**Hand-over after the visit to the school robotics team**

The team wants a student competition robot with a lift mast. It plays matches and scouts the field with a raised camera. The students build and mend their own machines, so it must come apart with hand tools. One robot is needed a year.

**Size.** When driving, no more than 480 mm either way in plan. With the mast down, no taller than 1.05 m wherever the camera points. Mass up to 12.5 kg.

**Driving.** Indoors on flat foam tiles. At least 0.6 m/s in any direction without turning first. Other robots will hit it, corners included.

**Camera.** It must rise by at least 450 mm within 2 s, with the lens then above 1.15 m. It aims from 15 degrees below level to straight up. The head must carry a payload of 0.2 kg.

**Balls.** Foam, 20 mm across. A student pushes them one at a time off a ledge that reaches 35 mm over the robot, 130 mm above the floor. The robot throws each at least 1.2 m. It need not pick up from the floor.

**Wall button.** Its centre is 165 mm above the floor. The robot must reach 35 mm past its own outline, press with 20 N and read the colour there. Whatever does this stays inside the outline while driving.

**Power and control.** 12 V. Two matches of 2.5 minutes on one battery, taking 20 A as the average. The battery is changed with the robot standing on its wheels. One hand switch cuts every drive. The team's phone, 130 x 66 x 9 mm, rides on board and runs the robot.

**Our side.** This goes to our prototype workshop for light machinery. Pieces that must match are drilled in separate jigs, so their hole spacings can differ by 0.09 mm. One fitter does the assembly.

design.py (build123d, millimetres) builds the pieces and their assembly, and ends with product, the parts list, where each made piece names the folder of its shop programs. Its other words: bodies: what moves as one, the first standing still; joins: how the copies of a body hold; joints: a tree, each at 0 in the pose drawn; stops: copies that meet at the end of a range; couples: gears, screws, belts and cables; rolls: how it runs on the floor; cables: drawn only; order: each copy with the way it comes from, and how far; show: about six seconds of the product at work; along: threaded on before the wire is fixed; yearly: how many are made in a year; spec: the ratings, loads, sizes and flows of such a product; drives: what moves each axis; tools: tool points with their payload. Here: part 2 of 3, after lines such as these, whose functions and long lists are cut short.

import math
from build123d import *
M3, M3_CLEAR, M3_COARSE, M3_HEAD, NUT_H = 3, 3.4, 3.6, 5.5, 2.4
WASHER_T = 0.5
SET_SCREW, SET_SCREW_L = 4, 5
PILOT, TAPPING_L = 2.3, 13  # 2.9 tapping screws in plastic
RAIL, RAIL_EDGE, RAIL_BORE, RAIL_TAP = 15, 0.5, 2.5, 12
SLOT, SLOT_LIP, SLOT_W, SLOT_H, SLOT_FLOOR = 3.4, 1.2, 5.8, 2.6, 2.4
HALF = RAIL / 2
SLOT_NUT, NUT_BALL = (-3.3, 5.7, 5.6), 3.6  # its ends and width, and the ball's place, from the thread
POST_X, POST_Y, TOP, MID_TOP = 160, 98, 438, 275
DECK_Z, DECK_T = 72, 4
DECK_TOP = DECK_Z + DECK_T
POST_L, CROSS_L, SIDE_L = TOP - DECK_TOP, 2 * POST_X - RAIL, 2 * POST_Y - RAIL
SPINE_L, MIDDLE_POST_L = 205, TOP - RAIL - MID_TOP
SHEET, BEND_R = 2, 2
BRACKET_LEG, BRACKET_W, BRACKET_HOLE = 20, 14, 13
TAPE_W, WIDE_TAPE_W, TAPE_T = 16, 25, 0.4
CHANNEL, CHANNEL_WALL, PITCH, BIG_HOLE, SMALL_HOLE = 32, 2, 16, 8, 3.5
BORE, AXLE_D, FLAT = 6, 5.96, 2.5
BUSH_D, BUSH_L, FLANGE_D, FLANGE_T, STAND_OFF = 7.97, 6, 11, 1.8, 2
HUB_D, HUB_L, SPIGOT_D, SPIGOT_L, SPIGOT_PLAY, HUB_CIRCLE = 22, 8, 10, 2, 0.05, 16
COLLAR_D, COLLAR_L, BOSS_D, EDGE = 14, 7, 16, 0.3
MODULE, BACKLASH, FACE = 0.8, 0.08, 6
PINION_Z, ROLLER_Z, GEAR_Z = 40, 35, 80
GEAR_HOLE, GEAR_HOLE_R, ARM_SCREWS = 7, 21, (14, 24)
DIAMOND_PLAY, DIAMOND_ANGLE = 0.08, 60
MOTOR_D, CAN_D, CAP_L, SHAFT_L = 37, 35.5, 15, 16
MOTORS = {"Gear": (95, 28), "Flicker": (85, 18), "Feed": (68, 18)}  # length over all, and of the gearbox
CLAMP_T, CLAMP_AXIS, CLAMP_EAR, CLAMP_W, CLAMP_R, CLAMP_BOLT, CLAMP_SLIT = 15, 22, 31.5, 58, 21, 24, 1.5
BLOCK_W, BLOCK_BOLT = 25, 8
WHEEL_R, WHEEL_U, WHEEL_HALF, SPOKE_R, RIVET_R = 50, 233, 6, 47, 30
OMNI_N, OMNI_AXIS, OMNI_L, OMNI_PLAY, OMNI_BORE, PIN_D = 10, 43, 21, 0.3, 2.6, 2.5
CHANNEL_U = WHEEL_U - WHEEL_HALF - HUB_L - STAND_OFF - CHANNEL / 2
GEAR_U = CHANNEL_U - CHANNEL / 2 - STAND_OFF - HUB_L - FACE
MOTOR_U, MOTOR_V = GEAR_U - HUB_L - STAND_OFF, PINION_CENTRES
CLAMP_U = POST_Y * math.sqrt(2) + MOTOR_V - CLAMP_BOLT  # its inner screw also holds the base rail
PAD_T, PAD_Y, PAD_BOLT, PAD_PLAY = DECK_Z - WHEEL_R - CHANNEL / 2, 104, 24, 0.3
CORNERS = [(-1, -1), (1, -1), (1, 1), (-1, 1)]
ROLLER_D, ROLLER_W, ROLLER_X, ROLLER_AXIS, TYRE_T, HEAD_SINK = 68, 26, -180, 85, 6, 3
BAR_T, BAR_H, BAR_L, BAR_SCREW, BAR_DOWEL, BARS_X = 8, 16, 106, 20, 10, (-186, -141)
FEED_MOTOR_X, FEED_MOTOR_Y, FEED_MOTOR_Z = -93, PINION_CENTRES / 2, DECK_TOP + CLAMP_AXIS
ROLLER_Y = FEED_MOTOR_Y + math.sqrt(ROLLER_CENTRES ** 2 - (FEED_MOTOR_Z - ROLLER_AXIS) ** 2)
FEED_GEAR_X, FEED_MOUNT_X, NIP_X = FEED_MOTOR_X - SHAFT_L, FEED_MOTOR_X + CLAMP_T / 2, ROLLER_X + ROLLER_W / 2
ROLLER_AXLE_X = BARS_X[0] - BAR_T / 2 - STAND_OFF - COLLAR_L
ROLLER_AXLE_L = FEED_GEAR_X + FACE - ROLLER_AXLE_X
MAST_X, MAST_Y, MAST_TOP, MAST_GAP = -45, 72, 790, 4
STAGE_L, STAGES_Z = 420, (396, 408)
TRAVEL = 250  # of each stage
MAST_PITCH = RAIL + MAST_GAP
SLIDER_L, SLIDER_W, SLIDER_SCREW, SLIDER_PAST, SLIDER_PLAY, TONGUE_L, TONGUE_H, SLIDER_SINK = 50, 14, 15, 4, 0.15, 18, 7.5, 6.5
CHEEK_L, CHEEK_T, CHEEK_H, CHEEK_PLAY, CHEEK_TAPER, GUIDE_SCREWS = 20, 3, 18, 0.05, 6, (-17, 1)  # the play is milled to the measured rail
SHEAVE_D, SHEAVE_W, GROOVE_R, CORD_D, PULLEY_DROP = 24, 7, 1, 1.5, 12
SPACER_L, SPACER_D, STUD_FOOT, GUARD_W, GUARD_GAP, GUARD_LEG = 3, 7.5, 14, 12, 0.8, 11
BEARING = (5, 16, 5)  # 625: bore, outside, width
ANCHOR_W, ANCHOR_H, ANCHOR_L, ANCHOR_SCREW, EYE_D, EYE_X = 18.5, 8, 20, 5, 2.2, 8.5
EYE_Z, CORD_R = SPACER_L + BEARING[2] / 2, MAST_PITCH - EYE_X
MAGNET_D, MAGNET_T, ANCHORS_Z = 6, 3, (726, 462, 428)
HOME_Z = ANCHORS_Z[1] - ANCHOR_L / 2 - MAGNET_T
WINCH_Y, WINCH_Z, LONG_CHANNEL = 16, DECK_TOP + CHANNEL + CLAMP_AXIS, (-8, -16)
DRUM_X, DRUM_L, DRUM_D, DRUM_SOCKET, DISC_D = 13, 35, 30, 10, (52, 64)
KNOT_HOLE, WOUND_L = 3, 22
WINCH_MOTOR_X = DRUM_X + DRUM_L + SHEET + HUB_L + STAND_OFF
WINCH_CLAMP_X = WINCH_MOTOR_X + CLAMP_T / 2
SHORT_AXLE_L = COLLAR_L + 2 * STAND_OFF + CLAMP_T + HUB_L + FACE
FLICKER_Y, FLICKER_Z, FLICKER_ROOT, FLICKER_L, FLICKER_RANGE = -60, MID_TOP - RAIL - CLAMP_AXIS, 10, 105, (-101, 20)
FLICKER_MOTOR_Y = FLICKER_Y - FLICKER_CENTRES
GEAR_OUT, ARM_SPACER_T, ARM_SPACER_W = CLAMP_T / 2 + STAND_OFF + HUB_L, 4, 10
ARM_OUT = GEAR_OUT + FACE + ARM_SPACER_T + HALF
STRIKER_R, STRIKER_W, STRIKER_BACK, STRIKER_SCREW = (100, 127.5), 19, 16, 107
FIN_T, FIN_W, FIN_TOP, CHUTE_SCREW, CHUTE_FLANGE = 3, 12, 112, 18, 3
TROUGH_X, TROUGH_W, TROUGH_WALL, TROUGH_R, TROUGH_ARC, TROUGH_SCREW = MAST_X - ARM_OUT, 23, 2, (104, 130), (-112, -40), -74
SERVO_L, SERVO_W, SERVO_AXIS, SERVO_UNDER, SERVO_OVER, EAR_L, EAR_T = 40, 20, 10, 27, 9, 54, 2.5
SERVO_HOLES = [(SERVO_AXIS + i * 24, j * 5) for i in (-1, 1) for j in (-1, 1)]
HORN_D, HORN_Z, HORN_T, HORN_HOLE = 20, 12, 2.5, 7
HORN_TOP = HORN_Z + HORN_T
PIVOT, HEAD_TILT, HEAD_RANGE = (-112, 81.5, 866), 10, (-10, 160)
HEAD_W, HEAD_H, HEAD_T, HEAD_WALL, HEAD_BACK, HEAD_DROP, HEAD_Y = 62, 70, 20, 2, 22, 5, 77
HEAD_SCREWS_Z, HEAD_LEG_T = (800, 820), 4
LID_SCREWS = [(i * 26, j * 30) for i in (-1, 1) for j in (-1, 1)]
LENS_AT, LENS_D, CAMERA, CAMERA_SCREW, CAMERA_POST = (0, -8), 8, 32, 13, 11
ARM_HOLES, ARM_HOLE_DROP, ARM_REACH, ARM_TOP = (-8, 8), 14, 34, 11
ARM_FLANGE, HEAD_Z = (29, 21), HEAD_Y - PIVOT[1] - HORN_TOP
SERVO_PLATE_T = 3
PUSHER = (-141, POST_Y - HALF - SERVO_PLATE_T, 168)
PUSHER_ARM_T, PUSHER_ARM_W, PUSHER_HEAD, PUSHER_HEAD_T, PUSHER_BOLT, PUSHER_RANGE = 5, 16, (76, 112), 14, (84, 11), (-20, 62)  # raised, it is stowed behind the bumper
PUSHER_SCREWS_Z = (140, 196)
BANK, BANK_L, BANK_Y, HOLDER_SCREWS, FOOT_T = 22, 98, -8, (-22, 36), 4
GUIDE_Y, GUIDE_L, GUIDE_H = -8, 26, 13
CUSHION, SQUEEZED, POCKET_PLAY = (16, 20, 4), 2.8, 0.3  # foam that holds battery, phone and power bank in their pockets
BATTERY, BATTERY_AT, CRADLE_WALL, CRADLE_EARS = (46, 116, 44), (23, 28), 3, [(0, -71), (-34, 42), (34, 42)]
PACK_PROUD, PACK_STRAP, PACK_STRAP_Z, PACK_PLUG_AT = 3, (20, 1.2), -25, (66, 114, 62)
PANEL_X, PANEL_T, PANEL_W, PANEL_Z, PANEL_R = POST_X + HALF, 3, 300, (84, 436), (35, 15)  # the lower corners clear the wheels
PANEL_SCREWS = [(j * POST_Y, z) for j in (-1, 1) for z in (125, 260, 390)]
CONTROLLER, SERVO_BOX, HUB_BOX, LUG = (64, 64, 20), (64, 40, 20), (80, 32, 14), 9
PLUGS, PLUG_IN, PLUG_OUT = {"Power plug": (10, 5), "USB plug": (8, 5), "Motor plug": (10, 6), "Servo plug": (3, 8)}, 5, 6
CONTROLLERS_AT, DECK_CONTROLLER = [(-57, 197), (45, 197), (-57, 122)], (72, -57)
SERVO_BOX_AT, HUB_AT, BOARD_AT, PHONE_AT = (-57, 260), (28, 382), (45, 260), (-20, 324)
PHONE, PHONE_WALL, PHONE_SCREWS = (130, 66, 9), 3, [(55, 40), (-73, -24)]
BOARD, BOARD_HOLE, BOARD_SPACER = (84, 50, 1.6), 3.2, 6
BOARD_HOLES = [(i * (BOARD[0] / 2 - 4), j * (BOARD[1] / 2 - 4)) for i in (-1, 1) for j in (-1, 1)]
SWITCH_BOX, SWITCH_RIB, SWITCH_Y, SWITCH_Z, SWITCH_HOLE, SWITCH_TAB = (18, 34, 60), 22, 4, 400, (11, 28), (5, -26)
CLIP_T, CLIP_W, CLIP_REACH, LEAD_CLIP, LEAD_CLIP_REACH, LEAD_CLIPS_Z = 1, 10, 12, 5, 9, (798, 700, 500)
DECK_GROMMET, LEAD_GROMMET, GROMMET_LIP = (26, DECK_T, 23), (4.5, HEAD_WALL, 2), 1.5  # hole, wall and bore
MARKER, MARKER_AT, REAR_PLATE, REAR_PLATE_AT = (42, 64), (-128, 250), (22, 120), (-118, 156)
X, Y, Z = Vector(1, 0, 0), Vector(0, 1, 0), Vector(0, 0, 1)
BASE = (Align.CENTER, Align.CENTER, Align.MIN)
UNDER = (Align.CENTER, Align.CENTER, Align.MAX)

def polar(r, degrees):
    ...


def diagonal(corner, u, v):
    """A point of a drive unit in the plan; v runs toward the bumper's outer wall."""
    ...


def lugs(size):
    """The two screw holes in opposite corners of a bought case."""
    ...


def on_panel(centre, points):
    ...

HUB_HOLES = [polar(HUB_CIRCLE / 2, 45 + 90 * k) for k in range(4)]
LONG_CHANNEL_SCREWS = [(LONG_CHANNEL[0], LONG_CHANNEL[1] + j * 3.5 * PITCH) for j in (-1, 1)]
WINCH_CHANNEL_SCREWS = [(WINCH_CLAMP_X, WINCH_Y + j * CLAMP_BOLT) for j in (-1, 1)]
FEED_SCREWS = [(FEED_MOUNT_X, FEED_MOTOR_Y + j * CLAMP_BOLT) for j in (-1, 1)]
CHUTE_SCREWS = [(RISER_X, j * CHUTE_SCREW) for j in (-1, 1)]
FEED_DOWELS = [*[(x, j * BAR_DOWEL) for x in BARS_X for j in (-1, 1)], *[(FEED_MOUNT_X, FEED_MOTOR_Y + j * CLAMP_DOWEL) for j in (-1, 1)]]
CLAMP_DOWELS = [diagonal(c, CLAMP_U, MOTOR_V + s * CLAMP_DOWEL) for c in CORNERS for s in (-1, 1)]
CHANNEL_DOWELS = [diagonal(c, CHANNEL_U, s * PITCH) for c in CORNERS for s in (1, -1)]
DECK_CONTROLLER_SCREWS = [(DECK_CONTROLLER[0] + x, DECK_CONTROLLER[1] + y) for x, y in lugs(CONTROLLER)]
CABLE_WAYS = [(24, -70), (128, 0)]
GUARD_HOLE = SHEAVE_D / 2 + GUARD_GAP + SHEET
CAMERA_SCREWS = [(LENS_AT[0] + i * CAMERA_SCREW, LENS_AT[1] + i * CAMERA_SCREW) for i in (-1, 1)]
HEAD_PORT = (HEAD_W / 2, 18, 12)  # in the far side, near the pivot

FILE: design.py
def make_head_lid():
    with BuildPart() as part:
        with BuildSketch():
            RectangleRounded(HEAD_W, HEAD_H, 2.5)
            with Locations(LID_SCREWS):
                Circle(M3_CLEAR / 2, mode=Mode.SUBTRACT)
            with GridLocations(6, 0, 5, 1):  # vents
                SlotOverall(20, 2, rotation=90, mode=Mode.SUBTRACT)
        extrude(amount=HEAD_WALL)
    return part.part


SENSOR, SENSOR_X = (14, 14, 8), 97


def make_pusher_head():
    """In the arm's frame; the colour sensor looks out through the pad at its tip."""
    near, far = PUSHER_HEAD
    with BuildPart() as part:
        with BuildSketch():
            with Locations((near, 0)):
                RectangleRounded(far - near - 8, 34, 6, align=(Align.MIN, Align.CENTER))
            with Locations((far, 0)):
                Rectangle(10, 22, align=(Align.MAX, Align.CENTER))
                RectangleRounded(4, 36, 1.5, align=(Align.MAX, Align.CENTER))
            with Locations(PUSHER_BOLT, (PUSHER_BOLT[0], -PUSHER_BOLT[1])):
                Circle(M3_CLEAR / 2, mode=Mode.SUBTRACT)
        extrude(amount=PUSHER_HEAD_T)
        with Locations((SENSOR_X, 0, 0)):
            Box(SENSOR[0] + 2 * POCKET_PLAY, SENSOR[1] + 2 * POCKET_PLAY, SENSOR[2] + POCKET_PLAY, align=BASE, mode=Mode.SUBTRACT)
            Box(SENSOR_X - near + 1, 4, 6, align=(Align.MAX, Align.CENTER, Align.MIN), mode=Mode.SUBTRACT)
        with Locations(Pos(far, 0, 4.5) * Rot(0, 90, 0)):
            Hole(3, far - SENSOR_X)
    return part.part


def make_bank_holder():
    with BuildPart() as part:
        with BuildSketch():
            with Locations((0, sum(HOLDER_SCREWS) / 2)):
                RectangleRounded(RAIL + 5, HOLDER_SCREWS[1] - HOLDER_SCREWS[0] + 12, 3)
            with Locations([(0, y) for y in HOLDER_SCREWS]):
                Circle(M3_CLEAR / 2, mode=Mode.SUBTRACT)
        extrude(amount=FOOT_T)
        with BuildSketch():
            RectangleRounded(BANK + 9, BANK + 9, 5)
        extrude(amount=31)
        with BuildSketch(Plane.XY.offset(6)):
            RectangleRounded(BANK + 2 * POCKET_PLAY, BANK + 2 * POCKET_PLAY, 3)
            Rectangle(BANK / 2 - POCKET_PLAY + SQUEEZED, CUSHION[0] + 2 * POCKET_PLAY, align=(Align.MIN, Align.CENTER))
        extrude(amount=31, mode=Mode.SUBTRACT)
    return part.part


def make_cable_guide():
    """A spare eye on the spine rail; no lead runs through it."""
    with BuildPart() as part:
        with Locations((0, -GUIDE_L / 2, 0)):
            Box(RAIL, GUIDE_L, FOOT_T, align=(Align.CENTER, Align.MIN, Align.MIN))
            Box(RAIL, GUIDE_L - 9, GUIDE_H, align=(Align.CENTER, Align.MIN, Align.MIN))
        with BuildSketch(Plane.YZ):
            with Locations((-4.5, 7)):
                SlotOverall(12, 6)
        extrude(amount=RAIL, both=True, mode=Mode.SUBTRACT)
        with Locations((0, GUIDE_L / 2 - 4.5, 0)):
            Hole(M3_CLEAR / 2)
    return part.part


def make_switch_box():
    """Its top is z = 0, with the 28 x 11 cut-out of a KCD3 rocker switch. A rib keys it into the rail's slot; the screw is reached through the front."""
    w, l, h = SWITCH_BOX
    screw_z = TOP - HALF - SWITCH_Z - h
    with BuildPart() as part:
        with BuildSketch():
            RectangleRounded(w, l, 2)
        extrude(amount=-h)
        with Locations((0, 0, -SHEET)):
            Box(w - 2 * SHEET, l - 2 * SHEET, h, align=UNDER, mode=Mode.SUBTRACT)
        Box(*SWITCH_HOLE, 2 * SHEET, mode=Mode.SUBTRACT)
        with Locations((w / 2, 0, screw_z)):
            Box(2 * (SLOT_LIP - POCKET_PLAY), SWITCH_RIB, SLOT - 2 * POCKET_PLAY)
        with Locations(Pos(0, 0, screw_z) * Rot(0, -90, 0)):
            Hole(M3_CLEAR / 2)
            Cylinder(3.5, w, align=BASE, mode=Mode.SUBTRACT)
    return part.part


def make_phone_frame():
    l, w, t = *PHONE[:2], PHONE[2] + SQUEEZED
    with BuildPart() as part:
        with BuildSketch():
            RectangleRounded(l + 2 * PHONE_WALL, w + 2 * PHONE_WALL, 8)
            with Locations(PHONE_SCREWS):
                RectangleRounded(13, 11, 2)
                Circle(M3_CLEAR / 2, mode=Mode.SUBTRACT)
        extrude(amount=t + SHEET)
        with BuildSketch():
            RectangleRounded(l + 0.6, w + 0.6, 6)
        extrude(amount=t, mode=Mode.SUBTRACT)
        with BuildSketch():
            RectangleRounded(l - 16, w - 3, 2)
        extrude(amount=2 * t, mode=Mode.SUBTRACT)
        with Locations((-l / 2, 0, 0)):  # USB plug
            Box(4 * PHONE_WALL, 13, t - 0.5, align=BASE, mode=Mode.SUBTRACT)
    return part.part


CRADLE_W, CRADLE_END = BATTERY[0] + 2 * (POCKET_PLAY + CRADLE_WALL), -BATTERY[1] / 2 - SQUEEZED - CRADLE_WALL
CRADLE_H = BATTERY[2] + 2 * POCKET_PLAY


def make_battery_cradle():
    """Its rim is z = 0. The pack slides out at +y, between the bumpers, once the bar in front is off and the pack's strap is undone; ledges keep the strap in place."""
    length, from_end = BATTERY[1] / 2 - PACK_PROUD - CRADLE_END, (Align.CENTER, Align.MIN)
    with BuildPart() as part:
        with BuildSketch() as plan:
            with Locations((0, CRADLE_END)):
                Rectangle(CRADLE_W, length, align=from_end)
            fillet(plan.vertices().group_by(Axis.Y)[0], CRADLE_WALL)
        extrude(amount=-CRADLE_H - CRADLE_WALL)
        with BuildSketch():
            with Locations(CRADLE_EARS):
                RectangleRounded(18, 18, 2)
                Circle(M3_CLEAR / 2, mode=Mode.SUBTRACT)
        extrude(amount=-FOOT_T)
        with Locations([(0, 0, PACK_STRAP_Z + s * (PACK_STRAP[0] / 2 + 2)) for s in (-1, 1)]):
            Box(CRADLE_W + 4, BATTERY[1] / 2, 2)
        with Locations((0, CRADLE_END + CRADLE_WALL, 0)):
            Box(CRADLE_W - 2 * CRADLE_WALL, length, CRADLE_H, align=(*from_end, Align.MAX), mode=Mode.SUBTRACT)
        with Locations((0, 0, PACK_STRAP_Z)), GridLocations(0, 36, 1, 3):  # windows for air
            Box(2 * CRADLE_W, 24, PACK_STRAP[0] - 4, mode=Mode.SUBTRACT)
        with Locations((0, CRADLE_END + length, 0)):  # for a finger under the pack
            Hole(14)
    return part.part


def make_power_board():
    with BuildPart() as part:
        with BuildSketch():
            RectangleRounded(*BOARD[:2], 2)
            with Locations(BOARD_HOLES):
                Circle(BOARD_HOLE / 2, mode=Mode.SUBTRACT)
        extrude(amount=BOARD[2])
    return part.part


# ---------------------------------------------------------------- bought
def make_screw(length, d=M3, head=M3_HEAD, high=3):
    with BuildPart() as part:
        Cylinder(head / 2, high, align=BASE)
        Cylinder(d / 2, length, align=UNDER)
        with BuildSketch(Plane.XY.offset(high)):
            RegularPolygon(1.2, 6, major_radius=False)
        extrude(amount=-high / 2, mode=Mode.SUBTRACT)
    return part.part


def make_button_screw(length):
    return make_screw(length, head=5.7, high=1.65)


def make_tapping_screw():
    return make_screw(TAPPING_L, d=2.9, high=2.4)


def make_nut(high):
    with BuildPart() as part:
        with BuildSketch():
            RegularPolygon(M3_HEAD / 2, 6, major_radius=False)
            Circle(M3 / 2, mode=Mode.SUBTRACT)
        extrude(amount=high)
    return part.part


def make_slot_nut():
    """It bears on the slot's lips at z = 0, and its ball on the slot's floor."""
    near, far, width = SLOT_NUT
    with BuildPart() as part:
        with Locations(((near + far) / 2, 0, 0)):
            Box(far - near, width, NUT_H, align=BASE)
        Hole(M3 / 2)
        with Locations((NUT_BALL, 0, NUT_H)):
            Sphere(HALF - SLOT_LIP - SLOT_FLOOR - NUT_H)
    return part.part


def make_dowel(d, length):
    with BuildPart() as part:
        Cylinder(d / 2, length, align=BASE)
        chamfer(part.edges().filter_by(GeomType.CIRCLE), d / 10)
    return part.part


def make_diamond_pin(d, length, land, press):
    """Its round shank is pressed into the deck. Its head bears on two lands, at +y and -y, and is relieved along x."""
    r, slope = (d - DIAMOND_PLAY) / 2, math.tan(math.radians(DIAMOND_ANGLE / 2))
    waist = land / 2 + slope * math.sqrt(r ** 2 - (land / 2) ** 2)
    with BuildPart() as part:
        Cylinder((d + press) / 2, DECK_T, align=BASE)
        Cylinder(r, length, align=BASE)
        rims = part.edges().filter_by(GeomType.CIRCLE).sort_by(Axis.Z)
        chamfer([rims[0], rims[-1]], d / 10)
        with BuildSketch(Plane.XY.offset(DECK_T)):
            Circle(d)
            Polygon((waist, 0), (0, waist / slope), (-waist, 0), (0, -waist / slope), align=None, mode=Mode.SUBTRACT)
        extrude(amount=length - DECK_T, mode=Mode.SUBTRACT)
    return part.part


OMNI_END_R = math.sqrt(WHEEL_R ** 2 - (OMNI_L / 2) ** 2) - OMNI_AXIS


def make_omni_wheel():
    """The riveted body with the rollers' pins, bored for the kit hub's spigot and its four screws on a 16 mm circle."""
    side, floor, heel = OMNI_L / 2 + OMNI_PLAY, 2 * OMNI_AXIS - WHEEL_R - 0.6, OMNI_AXIS - OMNI_END_R - 0.5
    with BuildPart() as part:
        with BuildSketch():
            Circle(SPOKE_R)
            with PolarLocations(0, OMNI_N):
                Polygon((WHEEL_R, side), (heel, side), (floor, side / 2), (floor, -side / 2), (heel, -side), (WHEEL_R, -side), align=None, mode=Mode.SUBTRACT)
            with PolarLocations(22, OMNI_N):
                Circle(4, mode=Mode.SUBTRACT)
            Circle(SPIGOT_D / 2 + 0.1, mode=Mode.SUBTRACT)
            with Locations(HUB_HOLES):
                Circle(M3_CLEAR / 2, mode=Mode.SUBTRACT)
        extrude(amount=WHEEL_HALF, both=True)
        with PolarLocations(OMNI_AXIS, OMNI_N):
            Cylinder(PIN_D / 2, 2 * side + 2, rotation=(90, 0, 0))
        with Locations((0, 0, WHEEL_HALF), Rot(180, 0, 0) * Pos(0, 0, WHEEL_HALF)), PolarLocations(RIVET_R, OMNI_N, 180 / OMNI_N):
            Cylinder(2.5, 1, align=UNDER, mode=Mode.SUBTRACT)
    return part.part


def make_omni_roller():
    with BuildPart() as part:
        with BuildSketch(Plane.XZ):
            with BuildLine():
                ThreePointArc((OMNI_END_R, 0), (WHEEL_R - OMNI_AXIS, OMNI_L / 2), (OMNI_END_R, OMNI_L))
                Polyline((OMNI_END_R, OMNI_L), (OMNI_BORE / 2, OMNI_L), (OMNI_BORE / 2, 0), (OMNI_END_R, 0))
            make_face()
        revolve(axis=Axis.Z)
    return part.part


def make_round(d, high, bore=0, align=BASE):
    with BuildPart() as part:
        Cylinder(d / 2, high, align=align)
        if bore:
            Hole(bore / 2)
    return part.part


SOCKET_R = MOTOR_D / 2 + 2


def gearmotor(length, gearbox):
    """The face is z = 0; the leads leave from the socket on +x."""
    with BuildPart() as part:
        Cylinder(MOTOR_D / 2, gearbox, align=UNDER)
        chamfer(part.edges().filter_by(GeomType.CIRCLE), 0.5)
        Cylinder(CAN_D / 2, length - CAP_L, align=UNDER)
        Cylinder(6, 1, align=BASE)
        Hole(BORE / 2 + 0.02, 12)
    return part.part


def make_motor_cap():
    with BuildPart() as part:
        Cylinder(MOTOR_D / 2, CAP_L, align=UNDER)
        fillet(part.edges().sort_by(Axis.Z)[0], 2)
        with Locations((0, 0, -CAP_L / 2)):
            Box(SOCKET_R, 12, 8, align=(Align.MIN, Align.CENTER, Align.CENTER))
    return part.part


def make_motor_shaft():
    with BuildPart() as part:
        with Locations((0, 0, -11.9)):
            Cylinder(BORE / 2 - 0.01, SHAFT_L + 11.9, align=BASE)
        with Locations((FLAT, 0, STAND_OFF)):
            Box(BORE, BORE, SHAFT_L, align=(Align.MIN, Align.CENTER, Align.MIN), mode=Mode.SUBTRACT)
    return part.part


def make_servo():
    with BuildPart() as part:
        with Locations((SERVO_AXIS, 0, -SERVO_UNDER)):
            Box(SERVO_L, SERVO_W, SERVO_UNDER + SERVO_OVER, align=BASE)
        fillet(part.edges().filter_by(Axis.Z), 1.5)
        with Locations((SERVO_AXIS, 0, 0)):
            Box(EAR_L, SERVO_W - 2, EAR_T, align=BASE)
        with Locations(SERVO_HOLES):
            Hole(M3_CLEAR / 2)
        Cylinder(4.5, SERVO_OVER + 1.5, align=BASE)
        Cylinder(3.03, HORN_Z, align=BASE, mode=Mode.SUBTRACT)
    return part.part


HORN_HOLES = [polar(HORN_HOLE, 90 * k) for k in range(4)]


def make_servo_horn():
    with BuildPart() as part:
        with Locations((0, 0, 0.1)):
            Cylinder(3, HORN_Z, align=BASE)
        with Locations((0, 0, HORN_Z)):
            Cylinder(HORN_D / 2, HORN_T, align=BASE)
        with Locations(HORN_HOLES):
            Hole(M3 / 2)
    return part.part


def keyed(plug, play=0):
    """A plug's section; one corner is cut off, so that it goes in one way only."""
    w, h = PLUGS[plug]
    with BuildSketch() as section:
        Rectangle(w + 2 * play, h + 2 * play)
        chamfer(section.vertices().sort_by_distance((w, h, 0))[0], 1.2)
    return section.sketch


def make_plug(plug):
    section = keyed(plug)
    with BuildPart() as part:
        extrude(section, PLUG_IN + PLUG_OUT)
    return part.part


def socket_plane(size, along, high):
    return Plane((PLUG_IN - size[0] / 2, along, high), x_dir=-Y, z_dir=-X)


def make_case(size, ports=()):
    """A bought module with two screw lugs and its sockets in its -x side."""
    l, w, h = size
    sockets = [socket_plane(size, along, high) * keyed(plug, 0.05) for plug, along, high in ports]
    with BuildPart() as part:
        with BuildSketch():
            RectangleRounded(l, w, 3)
        extrude(amount=h)
        chamfer(part.edges().group_by(Axis.Z)[-1], 1)
        with Locations((0, 0, FOOT_T)), Locations(lugs(size)):
            Box(LUG, LUG, h, align=BASE, mode=Mode.SUBTRACT)
            Hole(M3_CLEAR / 2)
        for section in sockets:
            extrude(section, PLUG_IN, dir=-X, mode=Mode.SUBTRACT)
    return part.part


def make_slab(size, radius):
    with BuildPart() as part:
        with BuildSketch():
            RectangleRounded(*size[:2], radius)
        extrude(amount=size[2])
    return part.part


def make_camera():
    with BuildPart() as part:
        with BuildSketch():
            RectangleRounded(CAMERA, CAMERA, 2)
            with Locations([(i * CAMERA_SCREW, i * CAMERA_SCREW) for i in (-1, 1)]):
                Circle(1.6, mode=Mode.SUBTRACT)
        extrude(amount=1.6)
        Box(14, 14, 4, align=UNDER)
        Cylinder(6, CAMERA_POST - 0.5, align=UNDER)
    return part.part


def make_home_switch():
    with BuildPart() as part:
        Box(RAIL - 1, 24, ANCHOR_H, align=BASE)
        Hole(M3_CLEAR / 2)
    return part.part


def make_rocker():
    """A sprung wing at each end catches under the panel; its two tabs are 6.3 mm wide."""
    w, l = SWITCH_HOLE
    with BuildPart() as part:
        Box(l + 3, w + 3, 2, align=BASE)
        Box(l - 5, w - 2, 5, align=BASE)
        Box(l - 4, w - 0.2, 17, align=UNDER)
        Box(l - 0.2, w - 0.2, SHEET - 0.5, align=UNDER)
        with BuildSketch(Plane.XZ):
            Polygon((l / 2 - 2.5, -16), (l / 2 - 1.5, -16), (l / 2 + 0.5, -SHEET), (l / 2 - 0.4, -SHEET), align=None)
            mirror(about=Plane.YZ)
        extrude(amount=3, both=True)
        with Locations((-SWITCH_TAB[0], 0, 0), (SWITCH_TAB[0], 0, 0)):
            Box(0.8, 6.3, -SWITCH_TAB[1], align=UNDER)
    return part.part


def make_battery_strap():
    """Round the cradle's closed end and the pack's free end."""
    width, thick = PACK_STRAP
    length = BATTERY[1] / 2 - CRADLE_END
    with BuildPart() as part:
        with BuildSketch():
            with Locations((0, CRADLE_END + length / 2)):
                RectangleRounded(CRADLE_W + 2 * thick, length + 2 * thick, CRADLE_WALL + thick)
                RectangleRounded(CRADLE_W, length, CRADLE_WALL, mode=Mode.SUBTRACT)
        extrude(amount=width / 2, both=True)
    return part.part


def make_grommet(hole, wall, bore):
    """The wall that it sits in begins at z = 0."""
    with BuildPart() as part:
        Cylinder(hole / 2, wall, align=BASE)
        with Locations((0, 0, -GROMMET_LIP), (0, 0, wall)):
            Cylinder(hole / 2 + GROMMET_LIP, GROMMET_LIP, align=BASE)
        Hole(bore / 2)
    return part.part


def make_clip(bore, reach):
    """A P-clip; its tab lies on the face at +x and runs along -y."""
    r = bore / 2 + CLIP_T
    with BuildPart() as part:
        with BuildSketch():
            Circle(r)
            with Locations((r, 0)):
                Rectangle(2 * CLIP_T, reach + CLIP_W / 2, align=Align.MAX)
            Circle(r - CLIP_T, mode=Mode.SUBTRACT)
        extrude(amount=CLIP_W / 2, both=True)
        with Locations(Pos(0, -reach, 0) * Rot(0, 90, 0)):
            Hole(M3_CLEAR / 2)
    return part.part


def make_band(a, b, width):
    """Tape wound round a section of a by b."""
    with BuildPart() as part:
        with BuildSketch():
            RectangleRounded(a + 2 * TAPE_T, b + 2 * TAPE_T, TAPE_T)
            Rectangle(a, b, mode=Mode.SUBTRACT)
        extrude(amount=width / 2, both=True)
    return part.part


# ---------------------------------------------------------------- where each copy lies, and how it gets there
PLACES, BODIES, JOINS, JOINTS, COUPLES, DRIVES, STOPS, ORDER = {}, {"frame": []}, [], [], [], [], [], []
SLOTS, BENCH = {}, [ORDER]


def frame(origin, z=Z, x=None):
    z = Vector(z)
    return Location(Plane(origin=origin, x_dir=x if x is not None else Y if abs(z.X) > 0.9 else X - z * z.X, z_dir=z))


def point(at, *local):
    return (at * Pos(*local)).position


def way(at, direction):
    return point(at, *direction) - at.position


def listed(vector):
    return [round(v, 4) for v in vector]


def copy(piece, at, body="frame"):
    PLACES.setdefault(piece, []).append(at)
    name = f"{piece}-{len(PLACES[piece])}"
    BODIES.setdefault(body, []).append(name)
    return name


def put(names, side=None, travel=40, **more):
    """The next step of the assembly, on the bench that is in use."""
    step = {"put": [names] if isinstance(names, str) else list(names), **more}
    if side is not None:
        step.update({"from": listed(Vector(side).normalized()), "travel": travel})
    BENCH[-1].append(step)
    return names


def fit(piece, at, side=None, travel=40, body="frame", **more):
    return put(copy(piece, at, body), side, travel, **more)


class Aside:
    """What is put within this block is built on the bench first, as a group."""

    def __init__(self, name):
        self.name, self.steps = name, []

    def __enter__(self):
        BENCH.append(self.steps)
        return "@" + self.name

    def __exit__(self, *_):
        BENCH.pop()
        BENCH[-1].append({"group": self.name, "steps": self.steps})


def screws(length, seats, out, body="frame", kind="Screw", grip=None, opening=None, deep=0):
    """Screws whose heads bear at seats, from the side out, deep down a hole; with grip, a lock nut on each, which may come in sideways, from an opening."""
    piece = kind if kind == "Tapping screw" else f"{kind} M3x{length}"
    names = put([copy(piece, frame(seat, out), body) for seat in seats], out, length + 4 + deep)
    if grip:
        nuts, clear = [copy("Lock nut", frame(Vector(seat) - out * grip, -out), body) for seat in seats], length - grip + 1
        if opening is None:
            put(nuts, -out, clear + 2)
        else:
            put(nuts, path=[listed(out * -clear), listed(opening * (CHANNEL - 10))])
    return names


def lay_rail(piece, start, along, length, body="frame", across=None):
    """A rail, and the step in which its slot nuts are fed in from its start and set to their places."""
    name = fit(piece, frame(start, along, across), body=body)
    put([], -along, length + 10)
    SLOTS[name] = (along, BENCH[-1][-1]["put"], body)
    return name


def loaded_rail(piece, start, along, length, side, travel=60, **more):
    with Aside(f"{piece.lower()} {len(PLACES.get(piece, [])) + 1}") as group:
        name = lay_rail(piece, start, along, length, **more)
    put(group, side, travel)
    return name


def slot_screws(rail_name, spots, out, stack, length, kind="Screw", late=None, deep=0):
    """Screws through a stack of that thickness into nuts under the rail's face at spots; late: the nuts are fed in now, over that distance."""
    along, nuts, body = SLOTS[rail_name]
    names = [copy("Slot nut", frame(Vector(spot) - out * SLOT_LIP, -out, along), body) for spot in spots]
    put(names, -along, late) if late else nuts.extend(names)
    return screws(length, [Vector(spot) + out * stack for spot in spots], out, body, kind, deep=deep)


def bracket(corner, first, a, second, b, piece="Corner bracket", shift=0):
    """In the corner between two rails: one leg runs along a on the first, the other along b on the second."""
    at = frame(corner, b, a)
    fit(piece, at, a + b, 12)
    slot_screws(first, [point(at, BRACKET_HOLE, shift, 0)], b, SHEET, 6)
    slot_screws(second, [point(at, 0, -shift, BRACKET_HOLE)], a, SHEET, 6)


def lock(at, z, body, travel=12):
    """The set screw of a hub, gear, collar or drum, onto the shaft's flat."""
    return fit("Set screw", frame(point(at, FLAT + SET_SCREW_L, 0, z), way(at, X), way(at, Z)), way(at, X), travel, body)


def mount(piece, at, z, side, body, travel=30):
    name = fit(piece, at, side, travel, body)
    lock(at, z, body)
    return name


def cushion(host, at, side):
    JOINS.append([fit("Cushion", at, side, 30), host, "glue"])


def bushes(host, centre, axis, width, sides=(-1, 1)):
    """A slip fit with retaining compound, which cures with the axle in place."""
    for s in sides:
        JOINS.append([fit("Bush", frame(centre + axis * s * (width / 2 + FLANGE_T), -axis * s), axis * s, 12), host, "glue"])


def hinge(name, on, at, axis, **more):
    JOINTS.append({"name": name, "type": "hinge", "on": on, "moves": name, "at": listed(at), "axis": listed(axis), **more})


def motor(face, axis, socket, flat, body, kind="Gear"):
    """Puts a gearmotor on the bench; its shaft is a body of its own."""
    at, length = frame(face, axis, socket), MOTORS[kind][0]
    names = [copy(f"{kind} motor", at), copy(f"{kind} motor shaft", frame(face, axis, flat), body), copy(f"{kind} motor cap", at * Pos(0, 0, CAP_L - length))]
    put(names)
    hinge(body, "frame", face, axis)
    SOCKETS[body] = at * Pos(SOCKET_R, 0, CAP_L / 2 - length)
    return names[:2]


def clamp(centre, up, slit, side=None, piece="Motor clamp"):
    """up runs from the clamp's foot to its crown."""
    return fit(piece, frame(centre, slit.cross(up), slit), side)


def motor_gear(piece, face, axis, flat, body):
    return mount(piece, frame(face + axis * SHAFT_L, -axis, flat), FACE + HUB_L / 2, axis, body)


def turn(direction, axis, degrees):
    return direction.rotate(Axis((0, 0, 0), axis), degrees)


def meshing(tooth, toward, teeth):
    """Angles about x, from y. A pinion has a tooth at tooth; gives the first tooth at or past the top of a gear that lies toward that angle from it."""
    angle = toward + 180 + (180 - (tooth - toward) * PINION_Z) / teeth
    return 90 + (angle - 90) % (360 / teeth)


SOCKETS, WHEELS = {}, []
CLAMP_HEAD = CLAMP_EAR - CLAMP_AXIS

# Deck, posts and base rails
deck = fit("Deck", Pos(0, 0, DECK_Z))
JOINS += [[fit("Deck grommet", Pos(*at, DECK_Z), Z, 15), deck, "snap"] for at in CABLE_WAYS]
for dowel, diamond, spots, z, side in (("Dowel", "Diamond pin", FEED_DOWELS, DECK_Z, Z), ("Dowel", "Diamond pin", CLAMP_DOWELS, DECK_TOP, -Z),
                                       ("Big dowel", "Big diamond pin", CHANNEL_DOWELS, DECK_TOP, -Z)):
    pins = []
    for first, second in zip(spots[::2], spots[1::2]):
        along = Vector(second) - Vector(first)
        pins += [copy(dowel, frame((*first, z), side, along)), copy(diamond, frame((*second, z), side, along))]
    JOINS += [[name, deck, "press"] for name in put(pins, side, 15)]
posts = {c: loaded_rail("Post", (c[0] * POST_X, c[1] * POST_Y, DECK_TOP), Z, POST_L, Z) for c in CORNERS}
screws(12, [(i * POST_X, j * POST_Y, DECK_Z) for i, j in CORNERS], -Z, kind="Button screw")
base_rails = {j: loaded_rail("Cross rail", (-CROSS_L / 2, j * POST_Y, DECK_TOP + HALF), X, CROSS_L, Y * j) for j in (-1, 1)}
for i, j in CORNERS:
    bracket((i * CROSS_L / 2, j * POST_Y, DECK_TOP + RAIL), base_rails[j], X * -i, posts[i, j], Z)

# Feed motor and idler, in one mount
feed_face, idler_tooth = Vector(FEED_MOTOR_X, FEED_MOTOR_Y, FEED_MOTOR_Z), meshing(90, 180, PINION_Z)
idler = frame((FEED_GEAR_X, -FEED_MOTOR_Y, FEED_MOTOR_Z), X, turn(Y, X, idler_tooth))
with Aside("feed drive") as group:
    host = clamp(feed_face + X * CLAMP_T / 2, Z, Y, piece="Feed mount")
    bushes(host, Vector(FEED_MOUNT_X, -FEED_MOTOR_Y, FEED_MOTOR_Z), X, CLAMP_T)
    fit("Short axle", idler, -X, 40, "idler")
    idler_gear = mount("Pinion", idler, FACE + HUB_L / 2, -X, "idler")
    mount("Collar", idler * Pos(0, 0, SHORT_AXLE_L - COLLAR_L), COLLAR_L / 2, X, "idler")
    with Aside("feed motor") as unit:
        by = motor(feed_face, -X, -Y, Z, "feed motor", "Feed")
        driver = motor_gear("Pinion", feed_face, -X, Z, "feed motor")
    put(unit, X, 40)
put(group, Z, 80)
screws(40, [(x, y, DECK_Z) for x, y in FEED_SCREWS], -Z, grip=CLAMP_EAR + DECK_T)
JOINS.append([host, by[0], "clamp"])
hinge("idler", "frame", idler.position, X)

# Feed rollers; each axle is threaded through last
for x, side in zip(BARS_X, (-1, 1)):
    with Aside(f"roller bar {x}") as group:
        bar = fit("Roller bar", frame((x, 0, DECK_TOP), Z, Y))
        for j in (-1, 1):
            bushes(bar, Vector(x, j * ROLLER_Y, ROLLER_AXIS), X, BAR_T, (side,))
    put(group, Z, 30)
screws(12, [(x, j * BAR_SCREW, DECK_Z) for x in BARS_X for j in (-1, 1)], -Z, kind="Button screw")
roller_gears = []
for n, (j, tooth) in enumerate(((-1, idler_tooth), (1, 90)), 1):
    body, toward = f"roller {n}", math.degrees(math.atan2(ROLLER_AXIS - FEED_MOTOR_Z, j * (ROLLER_Y - FEED_MOTOR_Y)))
    at = frame((0, j * ROLLER_Y, ROLLER_AXIS), X, turn(Y, X, meshing(tooth, toward, ROLLER_Z)))
    hub, gear = (at * Pos(0, 0, x) * Rot(180, 0, 0) for x in (ROLLER_X + ROLLER_W + HUB_L, FEED_GEAR_X + FACE))
    collar = at * Pos(0, 0, BARS_X[1] + BAR_T / 2 + STAND_OFF)
    with Aside(body) as group:
        core = fit("Roller core", at * Pos(0, 0, ROLLER_X), body=body)
        JOINS.append([fit("Tyre", at * Pos(0, 0, ROLLER_X), X, 40, body), core, "glue"])
        fit("Hub", hub, X, 20, body)
        screws(30, [point(at, x, y, ROLLER_X + HEAD_SINK) for x, y in HUB_HOLES], -X, body)
    put(group, Z, 80)
    roller_gears.append(fit("Roller gear", gear, body=body, path=[[-FACE - 1, 0, 0], [0, 0, 60]]))
    fit("Collar", collar, Z, 40, body)
    fit("Roller axle", at * Pos(0, 0, ROLLER_AXLE_X), -X, ROLLER_AXLE_L + 5, body)
    for place, z in ((hub, HUB_L / 2), (gear, FACE + HUB_L / 2), (collar, COLLAR_L / 2)):
        lock(place, z, body)
    mount("Collar", at * Pos(0, 0, ROLLER_AXLE_X), COLLAR_L / 2, -X, body)
    hinge(body, "frame", point(at, 0, 0, ROLLER_X), X * j)
COUPLES += [{"follows": "idler", "drive": "roller 1", "ratio": ROLLER_Z / PINION_Z, "between": [idler_gear, roller_gears[0]]},
            {"follows": "feed motor", "drive": "idler", "ratio": 1, "between": [driver, idler_gear]},
            {"follows": "roller 2", "drive": "feed motor", "ratio": PINION_Z / ROLLER_Z, "between": [roller_gears[1], driver]}]
DRIVES.append({"joint": "roller 1", "by": by, "rated": 0.08, "peak": 0.24, "speed": 8200})

# The balls' way
fit("Feed bend", Location(), -Z, 60)
fit("Ball trough", Location(), Z, 80)
for x, y in CHUTE_SCREWS:
    screws(16, [(x, y, DECK_Z - CHUTE_FLANGE)], -Z, grip=2 * CHUTE_FLANGE + DECK_T, opening=Y * y / CHUTE_SCREW + Z * 4)
screws(12, [(TROUGH_X, TROUGH_SCREW, DECK_Z)], -Z, kind="Button screw", grip=CHUTE_FLANGE + DECK_T, opening=X)

# Channels and the controller on the deck
fit("Long channel", frame((LONG_CHANNEL[0] - CHANNEL / 2, LONG_CHANNEL[1], DECK_TOP + CHANNEL / 2), X, Y), Z)
fit("Short channel", frame((WINCH_CLAMP_X - CHANNEL / 2, WINCH_Y, DECK_TOP + CHANNEL / 2), X, Y), Z)
screws(12, [(x, y, DECK_Z) for x, y in LONG_CHANNEL_SCREWS + WINCH_CHANNEL_SCREWS], -Z, kind="Button screw", grip=DECK_T + CHANNEL_WALL, opening=X)
deck_controller = Pos(*DECK_CONTROLLER, DECK_TOP)
fit("Motor controller", deck_controller, Z)
screws(14, [(x, y, DECK_TOP + FOOT_T) for x, y in DECK_CONTROLLER_SCREWS], Z, grip=FOOT_T + DECK_T)

# Four drive units
for n, corner in enumerate(CORNERS, 1):
    spot = lambda u, v=0, z=WHEEL_R: Vector(*diagonal(corner, u, v), z)
    out, across, body = spot(1) - spot(0), spot(0, 1) - spot(0), f"wheel {n}"
    wheel = frame(spot(WHEEL_U), out, -Z)
    with Aside(f"axle unit {n}") as unit:
        host = fit("Short channel", frame(spot(CHANNEL_U, 0, WHEEL_R + CHANNEL / 2), -Z, across))
        bushes(host, spot(CHANNEL_U), out, CHANNEL)
        fit("Wheel axle", frame(spot(GEAR_U), out, -Z), out, 60, body)
        driven = mount("Pinion", frame(spot(GEAR_U), out, -Z), FACE + HUB_L / 2, -out, body)
        mount("Hub", wheel * Pos(0, 0, -WHEEL_HALF - HUB_L), HUB_L / 2, out, body)
        fit("Channel pad", frame((0, 0, DECK_Z - PAD_T / 2), Z * corner[0] * corner[1], X * corner[0]), Z, 20)
    put(unit, -Z, 120)
    screws(18, [spot(CHANNEL_U, s * PAD_BOLT, DECK_TOP) for s in (-1, 1)], Z, kind="Button screw", grip=DECK_T + PAD_T + CHANNEL_WALL)
    hinge(body, "frame", spot(WHEEL_U), out)
    host = clamp(spot(CLAMP_U, MOTOR_V), -Z, across, -Z)
    with Aside(f"drive motor {n}") as unit:
        flat = turn(-Z, out, 180 / PINION_Z)
        by = motor(spot(MOTOR_U, MOTOR_V), out, across * corner[0], flat, f"motor {n}")
        driver = motor_gear("Pinion", spot(MOTOR_U, MOTOR_V), out, flat, f"motor {n}")
    put(unit, path=[listed(out * -40), [0, 0, -80]])
    JOINS.append([host, by[0], "clamp"])
    slot_screws(base_rails[corner[1]], [spot(CLAMP_U, MOTOR_V - CLAMP_BOLT, DECK_TOP)], -Z, DECK_T + CLAMP_EAR, 40)
    screws(40, [spot(CLAMP_U, MOTOR_V + CLAMP_BOLT, DECK_Z - CLAMP_EAR)], -Z, grip=CLAMP_EAR + DECK_T)
    COUPLES.append({"follows": f"motor {n}", "drive": body, "ratio": -1, "between": [driver, driven]})
    DRIVES.append({"joint": body, "by": by, "rated": 0.65, "peak": 1.9, "speed": 900})

# Winch
spool = frame((0, WINCH_Y, WINCH_Z), X, Z)
with Aside("winch") as group:
    winch_motor = motor(point(spool, 0, 0, WINCH_MOTOR_X), -X, Z, Z, "spool")
    JOINS.append([clamp(point(spool, 0, 0, WINCH_CLAMP_X), Z, -Y, -X), winch_motor[0], "clamp"])
    mount("Hub", spool * Pos(0, 0, WINCH_MOTOR_X - STAND_OFF) * Rot(180, 0, 0), HUB_L / 2, -X, "spool")
    fit("Large disc", spool * Pos(0, 0, DRUM_X + DRUM_L), -X, 20, "spool")
    drum = fit("Drum", spool * Pos(0, 0, DRUM_X), -X, 20, "spool")
    fit("Small disc", spool * Pos(0, 0, DRUM_X - SHEET), -X, 20, "spool")
    screws(45, [point(spool, x, y, DRUM_X - SHEET) for x, y in HUB_HOLES], -X, "spool")
    fit("Short axle", spool * Pos(0, 0, DRUM_X + DRUM_SOCKET - SHORT_AXLE_L), -X, 20, "spool")
    lock(spool, DRUM_X + DRUM_SOCKET / 2, "spool", DRUM_D)
    with Aside("winch bearing") as block:
        host = fit("Bearing block", frame(point(spool, 0, 0, LONG_CHANNEL[0]), X, Y))
        bushes(host, point(spool, 0, 0, LONG_CHANNEL[0]), X, CLAMP_T)
    put(block, -X, 30)
    JOINS.append([fit("Wound cord", spool * Pos(0, 0, DRUM_X + DRUM_L - WOUND_L - 1), body="spool", in_place="wound"), drum, "linked"])
put(group, Z, 80)
screws(40, [(x, WINCH_Y + j * y, WINCH_Z + CLAMP_HEAD) for x, y in ((WINCH_CLAMP_X, CLAMP_BOLT), (LONG_CHANNEL[0], BLOCK_BOLT)) for j in (-1, 1)], Z, grip=CLAMP_EAR + CHANNEL_WALL)

# Mast: rail 0 is fixed, and each stage slides in from below
MAST_BODIES = ["frame", "lift", "cascade"]
MAST_FEET = [DECK_TOP, *STAGES_Z]
MAST_TOPS = [MAST_TOP, *[z + STAGE_L for z in STAGES_Z]]


def mast_face(k, out, z):
    return Vector(MAST_X - k * MAST_PITCH, MAST_Y, z) + out * HALF


def slider(k, out, z, piece="Slider", holes=(-SLIDER_SCREW, SLIDER_SCREW)):
    name = fit(piece, frame(mast_face(k, out, z), out, Z), out, 15, MAST_BODIES[k])
    slot_screws(mast[k], [mast_face(k, out, z + along) for along in holes], out, SHEET, 6, "Button screw")
    return name


def stop_screw(k, z, late=None):
    return slot_screws(mast[k], [mast_face(k, -X, z)], -X, 0, 4, late=late)[0]


def pulley(k, out):
    name, at = f"pulley {k + 1}", frame(mast_face(k, out, MAST_TOPS[k] - PULLEY_DROP), out, Z.cross(out))
    body, high = MAST_BODIES[k], 2 * SPACER_L + BEARING[2] + SHEET
    fit("Pulley stud", at, out, 15, body)
    with Aside(name) as group:
        sheave = fit("Sheave", at * Pos(0, 0, SPACER_L - (SHEAVE_W - BEARING[2]) / 2), body=name)
        rings = put([copy("Bearing outer ring", at * Pos(0, 0, SPACER_L), name), copy("Bearing inner ring", at * Pos(0, 0, SPACER_L), body)], out, 12)
    put(group, out, 20)
    fit("Pulley spacer", at * Pos(0, 0, SPACER_L + BEARING[2]), out, 15, body)
    fit("Pulley guard", frame(point(at, 0, 0, high) + Z * GUARD_HOLE, -out, -Z), out, 20, body)
    fit("Washer", at * Pos(0, 0, high), out, 10, body)
    slot_screws(mast[k], [at.position], out, high + WASHER_T, 18)
    JOINS.append([rings[0], sheave, "glue"])
    hinge(name, body, point(at, 0, 0, EYE_Z), out)
    return point(at, 0, 0, EYE_Z)


def anchor(k, out, z, eye):
    at = frame(mast_face(k, out, z), out, eye)
    name = fit("Cord anchor", at, out, 15, MAST_BODIES[k])
    slot_screws(mast[k], [at.position + Z * s * ANCHOR_SCREW for s in (-1, 1)], out, ANCHOR_H, 12)
    return name, point(at, EYE_X, 0, EYE_Z)


def lead_clip(k, z, side):
    """On the far face of a mast rail, with its ring to one side; gives the middle of the ring."""
    ring = mast_face(k, Y, z) + Y * (LEAD_CLIP / 2 + CLIP_T) + X * side * LEAD_CLIP_REACH
    fit("Lead clip", frame(ring, Z * side, -Y), Y, 15, MAST_BODIES[k])
    slot_screws(mast[k], [mast_face(k, Y, z)], Y, 2 * CLIP_T, 6)
    return MAST_BODIES[k], ring


mast, runners, upper_stops = [], [None], []
with Aside("mast") as whole_mast:
    for k in range(3):
        with Aside(f"mast rail {k}") as group:
            mast.append(lay_rail("Stage rail" if k else "Mast rail", mast_face(k, X * 0, MAST_FEET[k]), Z, MAST_TOPS[k] - MAST_FEET[k], MAST_BODIES[k]))
            if k:
                runners.append(slider(k, X, MAST_FEET[k] - SLIDER_PAST + SLIDER_L / 2))
            if k < 2:
                upper_stops.append(stop_screw(k, MAST_FEET[k + 1] - SLIDER_PAST + SLIDER_L + TRAVEL + M3_HEAD / 2))
                slider(k, -X, MAST_TOPS[k] - SLIDER_L / 2, "Mast guide", GUIDE_SCREWS)
        put(group, -Z if k else None, MAST_TOP)
    for k, name in ((1, "lift"), (2, "cascade")):
        lower = stop_screw(k - 1, MAST_FEET[k] - SLIDER_PAST - M3_HEAD / 2, late=MAST_FEET[k] - MAST_FEET[k - 1] + 10)
        JOINTS.append({"name": name, "type": "slide", "on": MAST_BODIES[k - 1], "moves": name, "at": listed(mast_face(k, X, MAST_FEET[k])), "axis": [0, 0, 1], "range": [0, TRAVEL]})
        STOPS += [{"joint": name, "at": 0, "between": [runners[k], lower]}, {"joint": name, "at": TRAVEL, "between": [runners[k], upper_stops[k - 1]]}]
    lift_pulley, cascade_pulley = pulley(0, Y), pulley(1, -Y)
    lift_anchor, lift_eye = anchor(1, Y, ANCHORS_Z[1], X)
    fixed_anchor, fixed_eye = anchor(0, -Y, ANCHORS_Z[0], -X)
    cascade_anchor, cascade_eye = anchor(2, -Y, ANCHORS_Z[2], X)
    JOINS.append([fit("Magnet", frame(mast_face(1, Y, HOME_Z) + Vector(4, ANCHOR_H / 2, 0), Z), -Z, 10, "lift"), lift_anchor, "glue"])
    fit("Home switch", frame(mast_face(0, Y, HOME_Z), Y, X), Y, 15)
    slot_screws(mast[0], [mast_face(0, Y, HOME_Z)], Y, ANCHOR_H, 12)
    lead_clips = [lead_clip(k, z, side) for k, z, side in zip((2, 0, 0), LEAD_CLIPS_Z, (-1, 1, 1))]
put(whole_mast, Z, 100)
screws(12, [(MAST_X, MAST_Y, DECK_Z)], -Z, kind="Button screw")
# The winch still lacks a brake that grips with the power off: with full payload the cord's 12 N is under 5 mN m at the rotor, and only the drag of the motor's brushes and gearbox, an estimated 7 mN m, holds it.
COUPLES += [{"follows": "spool", "drive": "lift", "ratio": round(360 / (math.pi * (DRUM_D + CORD_D)), 3), "cable": True},
            {"follows": "cascade", "drive": "lift", "ratio": 1, "cable": True}]
DRIVES.append({"joint": "lift", "by": winch_motor, "rated": 25, "peak": 110, "speed": 240})

# Top frame and middle rails
top_cross = {j: loaded_rail("Cross rail", (-CROSS_L / 2, j * POST_Y, TOP - HALF), X, CROSS_L, Y * j) for j in (-1, 1)}
top_sides = {i: loaded_rail("Side rail", (i * POST_X, -SIDE_L / 2, TOP - HALF), Y, SIDE_L, X * i) for i in (-1, 1)}
for i, j in CORNERS:
    bracket((i * CROSS_L / 2, j * POST_Y, TOP - RAIL), top_cross[j], X * -i, posts[i, j], -Z)
    bracket((i * POST_X, j * SIDE_L / 2, TOP - RAIL), top_sides[i], Y * -j, posts[i, j], -Z)
for name, z in ((base_rails[1], DECK_TOP + RAIL), (top_cross[1], TOP)):
    bracket((MAST_X + HALF, (MAST_Y + POST_Y) / 2, z), name, X, mast[0], Z, "Mast bracket", (POST_Y - MAST_Y) / 2)
mid_rail = loaded_rail("Side rail", (-POST_X, -SIDE_L / 2, MID_TOP - HALF), Y, SIDE_L, -X)
bracket((-POST_X, SIDE_L / 2, MID_TOP - RAIL), mid_rail, -Y, posts[-1, 1], -Z)
bracket((-POST_X, -SIDE_L / 2, MID_TOP), mid_rail, Y, posts[-1, -1], Z)

# Spine rail, with the flicker under it
flicker = frame((MAST_X, FLICKER_Y, FLICKER_Z), -X, Y)
with Aside("spine") as spine_group:
    spine = lay_rail("Spine rail", (MAST_X, MAST_Y - HALF - SPINE_L, MID_TOP - HALF), Y, SPINE_L)
    face, flat = Vector(MAST_X - CLAMP_T / 2, FLICKER_MOTOR_Y, FLICKER_Z), turn(-Z, X, 180 / PINION_Z)
    with Aside("flicker") as group:
        host = clamp(face + X * CLAMP_T / 2, -Z, -Y, piece="Flicker mount")
        bushes(host, flicker.position, X, CLAMP_T)
        fit("Short axle", flicker * Pos(0, 0, GEAR_OUT + FACE - SHORT_AXLE_L), X, 40, "flicker")
        mount("Collar", flicker * Pos(0, 0, GEAR_OUT + FACE - SHORT_AXLE_L), COLLAR_L / 2, X, "flicker")
        mount("Hub", flicker * Pos(0, 0, GEAR_OUT - HUB_L), HUB_L / 2, -X, "flicker")
        with Aside("flicker arm") as arm_group:
            arm = lay_rail("Flicker arm", point(flicker, FLICKER_ROOT, 0, ARM_OUT), Y, FLICKER_L, "flicker")
            fit("Arm spacer", flicker * Pos(0, 0, GEAR_OUT + FACE), X, 20, "flicker")
            driven = fit("Flicker gear", flicker * Pos(0, 0, GEAR_OUT), X, 20, "flicker")
            slot_screws(arm, [point(flicker, r, 0, ARM_OUT - HALF) for r in ARM_SCREWS], X, FACE + ARM_SPACER_T, 14)
            striker = fit("Striker", frame(point(flicker, 0, 0, ARM_OUT), Z, Y), Y, 20, "flicker")
            slot_screws(arm, [point(flicker, STRIKER_SCREW, 0, ARM_OUT) - Z * HALF], -Z, FOOT_T, 8)
        put(arm_group, -X, 30)
        screws(12, [point(flicker, x, y, GEAR_OUT + FACE) for x, y in HUB_HOLES], -X, "flicker")
        with Aside("flicker motor") as unit:
            by = motor(face, -X, -Z, flat, "flicker motor", "Flicker")
            driver = motor_gear("Pinion", face, -X, flat, "flicker motor")
        put(unit, X, 40)
    put(group, -Z, 60)
    slot_screws(spine, [(MAST_X, FLICKER_MOTOR_Y + j * CLAMP_BOLT, MID_TOP - RAIL) for j in (-1, 1)], -Z, CLAMP_EAR, 35)
put(spine_group, -Y, 260)
JOINS.append([host, by[0], "clamp"])
hinge("flicker", "frame", flicker.position, X, range=list(FLICKER_RANGE))
STOPS.append({"joint": "flicker", "at": FLICKER_RANGE[0], "between": [striker, "Ball trough-1"]})
COUPLES.append({"follows": "flicker motor", "drive": "flicker", "ratio": GEAR_Z / PINION_Z, "between": [driver, driven]})
DRIVES.append({"joint": "flicker", "by": by, "rated": 0.18, "peak": 0.55, "speed": 3600})
bracket((MAST_X, MAST_Y - HALF, MID_TOP), spine, -Y, mast[0], Z)
middle_post = loaded_rail("Middle post", (MAST_X, -POST_Y, MID_TOP), Z, MIDDLE_POST_L, -X, 40)
bracket((MAST_X - HALF, -POST_Y, TOP - RAIL), top_cross[-1], -X, middle_post, -Z)
for j in (-1, 1):
    bracket((MAST_X, -POST_Y + j * HALF, MID_TOP), spine, Y * j, middle_post, Z)
fit("Cable guide", Pos(MAST_X, GUIDE_Y, MID_TOP), Z, 20)
slot_screws(spine, [(MAST_X, GUIDE_Y + GUIDE_L / 2 - 4.5, MID_TOP)], Z, FOOT_T, 8)

# Head
head_servo = frame(PIVOT, Y, X)
tilt = frame(Vector(PIVOT) + Y * HORN_TOP, Y, turn(-X, Y, -HEAD_TILT))
shell = frame(point(tilt, HEAD_BACK + HEAD_T, -HEAD_DROP - HEAD_H / 2, HEAD_Z), -way(tilt, X), Y)
back = way(shell, Z)
fit("Servo block", head_servo, -X, 30, "cascade")
slot_screws(mast[2], [mast_face(2, -X, z) for z in HEAD_SCREWS_Z], -X, HEAD_LEG_T, 8)
by = put([copy("Servo", head_servo, "cascade"), copy("Servo horn", frame(PIVOT, Y, way(tilt, X)), "tilt")], Z, 30)
screws(TAPPING_L, [point(head_servo, x, y, EAR_T) for x, y in SERVO_HOLES], Y, "cascade", "Tapping screw")
with Aside("head") as group:
    box = fit("Head shell", shell, body="tilt")
    JOINS.append([fit("Lead grommet", frame(point(shell, *HEAD_PORT), -Y), Y, 10, "tilt"), box, "snap"])
    fit("Tilt arm", tilt, way(tilt, Y), 40, "tilt")
    screws(10, [point(shell, s, HEAD_H / 2 - ARM_HOLE_DROP, -SHEET) for s in ARM_HOLES], -back, "tilt", "Button screw", SHEET + HEAD_WALL)
    fit("Camera", shell * Pos(*LENS_AT, HEAD_WALL + CAMERA_POST), back, 25, "tilt")
    screws(TAPPING_L, [point(shell, x, y, HEAD_WALL + CAMERA_POST + 1.6) for x, y in CAMERA_SCREWS], back, "tilt", "Tapping screw")
    fit("Head lid", shell * Pos(0, 0, HEAD_T - HEAD_WALL), back, 8, "tilt")
    screws(TAPPING_L, [point(shell, x, y, HEAD_T) for x, y in LID_SCREWS], back, "tilt", "Tapping screw")
put(group, Y, 90)
screws(5, [point(tilt, s * HORN_HOLE, 0, SHEET) for s in (-1, 1)], Y, "tilt", "Button screw")
hinge("tilt", "cascade", tilt.position, Y, range=list(HEAD_RANGE))
DRIVES.append({"joint": "tilt", "by": by, "rated": 0.4, "peak": 1.5, "speed": 300})

# Side pusher
side_servo = frame(PUSHER, -Y, -Z)
pusher = frame(Vector(PUSHER) - Y * HORN_TOP, -Y, -X)
with Aside("pusher") as group:
    fit("Servo plate", side_servo)
    by = put([copy("Servo", side_servo), copy("Servo horn", side_servo, "pusher")], -Y, 40)
    screws(10, [point(side_servo, x, y, EAR_T) for x, y in SERVO_HOLES], -Y, kind="Button screw", grip=EAR_T + SERVO_PLATE_T)
    with Aside("pusher arm") as arm_group:
        cup = fit("Pusher head", pusher * Pos(0, 0, PUSHER_ARM_T), body="pusher")
        fit("Colour sensor", pusher * Pos(SENSOR_X, 0, PUSHER_ARM_T), Y, 15, "pusher")
        fit("Pusher arm", pusher, Y, 15, "pusher")
        screws(25, [point(pusher, PUSHER_BOLT[0], s * PUSHER_BOLT[1], PUSHER_ARM_T + PUSHER_HEAD_T) for s in (-1, 1)], -Y, "pusher", grip=PUSHER_ARM_T + PUSHER_HEAD_T)
    put(arm_group, -Y, 20)
    screws(8, [point(pusher, 0, s * HORN_HOLE, PUSHER_ARM_T) for s in (-1, 1)], -Y, "pusher", "Button screw")
put(group, -Y, 50)
put([copy("Washer", frame((-POST_X, PUSHER[1], z), -Y)) for z in PUSHER_SCREWS_Z], -Y, 10)
slot_screws(posts[-1, 1], [(-POST_X, POST_Y - HALF, z) for z in PUSHER_SCREWS_Z], -Y, SERVO_PLATE_T + WASHER_T, 8)
hinge("pusher", "frame", pusher.position, Y, range=list(PUSHER_RANGE))
DRIVES.append({"joint": "pusher", "by": by, "rated": 0.4, "peak": 1.5, "speed": 300})

# Power bank and main switch
holder = fit("Bank holder", Pos(-POST_X, BANK_Y, MID_TOP), Z, 30)
slot_screws(mid_rail, [(-POST_X, BANK_Y + y, MID_TOP) for y in HOLDER_SCREWS], Z, FOOT_T, 8)
cushion(holder, frame((BANK / 2 - POST_X - POCKET_PLAY + SQUEEZED, BANK_Y, MID_TOP + 19), -X, Y), Z)
# The power bank rests in its pocket, where the squeezed foam also holds it by friction
JOINS.append([fit("Power bank", Pos(-POST_X - POCKET_PLAY, BANK_Y, MID_TOP + 6), path=[[0, 0, 28], [-60, 0, 0]]), holder, "rests"])
SWITCH = Vector(POST_X - HALF - SWITCH_BOX[0] / 2, SWITCH_Y, SWITCH_Z + SWITCH_BOX[2])
switch_box = fit("Switch box", Pos(SWITCH), -X, 20)
slot_screws(top_sides[1], [(POST_X - HALF, SWITCH_Y, TOP - HALF)], -X, SHEET, 6, deep=SWITCH_BOX[0])
JOINS.append([fit("Main switch", frame(SWITCH, Z, Y), Z, 25), switch_box, "snap"])


# Panel
def inside(at, high=0, turned_round=False):
    return frame((PANEL_X - high, *at), -X, Y if turned_round else -Y)


def panel_screws(spots, high=FOOT_T, length=12):
    screws(length, [(PANEL_X - high, y, z) for y, z in spots], -X, grip=high + PANEL_T)


controllers = [inside(at, turned_round=at[0] > 0) for at in CONTROLLERS_AT]
servo_box, usb_hub, phone, board = inside(SERVO_BOX_AT), inside(HUB_AT, turned_round=True), inside(PHONE_AT), inside(BOARD_AT, BOARD_SPACER)
with Aside("panel") as group:
    panel = fit("Panel", frame((PANEL_X, 0, 0), X, Y))
    for piece, at, size in [*[("Motor controller", at, CONTROLLER) for at in controllers], ("Servo controller", servo_box, SERVO_BOX), ("USB hub", usb_hub, HUB_BOX)]:
        fit(piece, at, -X, 30)
        panel_screws([tuple(point(at, x, y, 0))[1:] for x, y in lugs(size)])
    for s in (-1, 1):
        cushion(panel, phone * Pos(s * PHONE[0] / 4, 0, 0), -X)
    fit("Phone", phone * Pos(0, 0, SQUEEZED), -X, 30)
    fit("Phone frame", phone, -X, 30)
    panel_screws(on_panel(PHONE_AT, PHONE_SCREWS), PHONE[2] + SQUEEZED + SHEET, 22)
    put([copy("Board spacer", inside(at)) for at in on_panel(BOARD_AT, BOARD_HOLES)], -X, 20)
    fit("Power board", board, -X, 30)
    panel_screws(on_panel(BOARD_AT, BOARD_HOLES), BOARD_SPACER + BOARD[2], 16)
    for piece, at in (("Marker", MARKER_AT), ("Rear plate", REAR_PLATE_AT)):
        JOINS.append([fit(piece, inside(at), -X, 20), panel, "glue"])
put(group, X, 80)
for j in (-1, 1):
    spots = [Vector(PANEL_X, y, z) for y, z in PANEL_SCREWS if y * j > 0]
    put([copy("Washer", frame(spot + X * PANEL_T, X)) for spot in spots], X, 10)
    slot_screws(posts[1, j], spots, X, PANEL_T + WASHER_T, 8, "Button screw")

# Omni wheels; each comes up through the window of its pad
for n, corner in enumerate(CORNERS, 1):
    out, body, tread = Vector(*diagonal(corner, 1, 0), 0), f"wheel {n}", []
    wheel = frame(out * WHEEL_U + Z * WHEEL_R, out, -Z)
    for k in range(OMNI_N):
        name, at = f"omni {n}_{k + 1}", wheel * Rot(0, 0, 360 * k / OMNI_N) * Pos(OMNI_AXIS, 0, 0) * Rot(90, 0, 0)
        tread.append(copy("Omni roller", at * Pos(0, 0, -OMNI_L / 2), name))
        hinge(name, body, at.position, way(at, Z))
    put([copy("Omni wheel", wheel, body), *tread], path=[listed(out * (SPIGOT_L + 1.2)), [0, 0, -2 * WHEEL_R]])
    screws(20, [point(wheel, x, y, WHEEL_HALF) for x, y in HUB_HOLES], out, body)
    WHEELS.append([body, *tread])
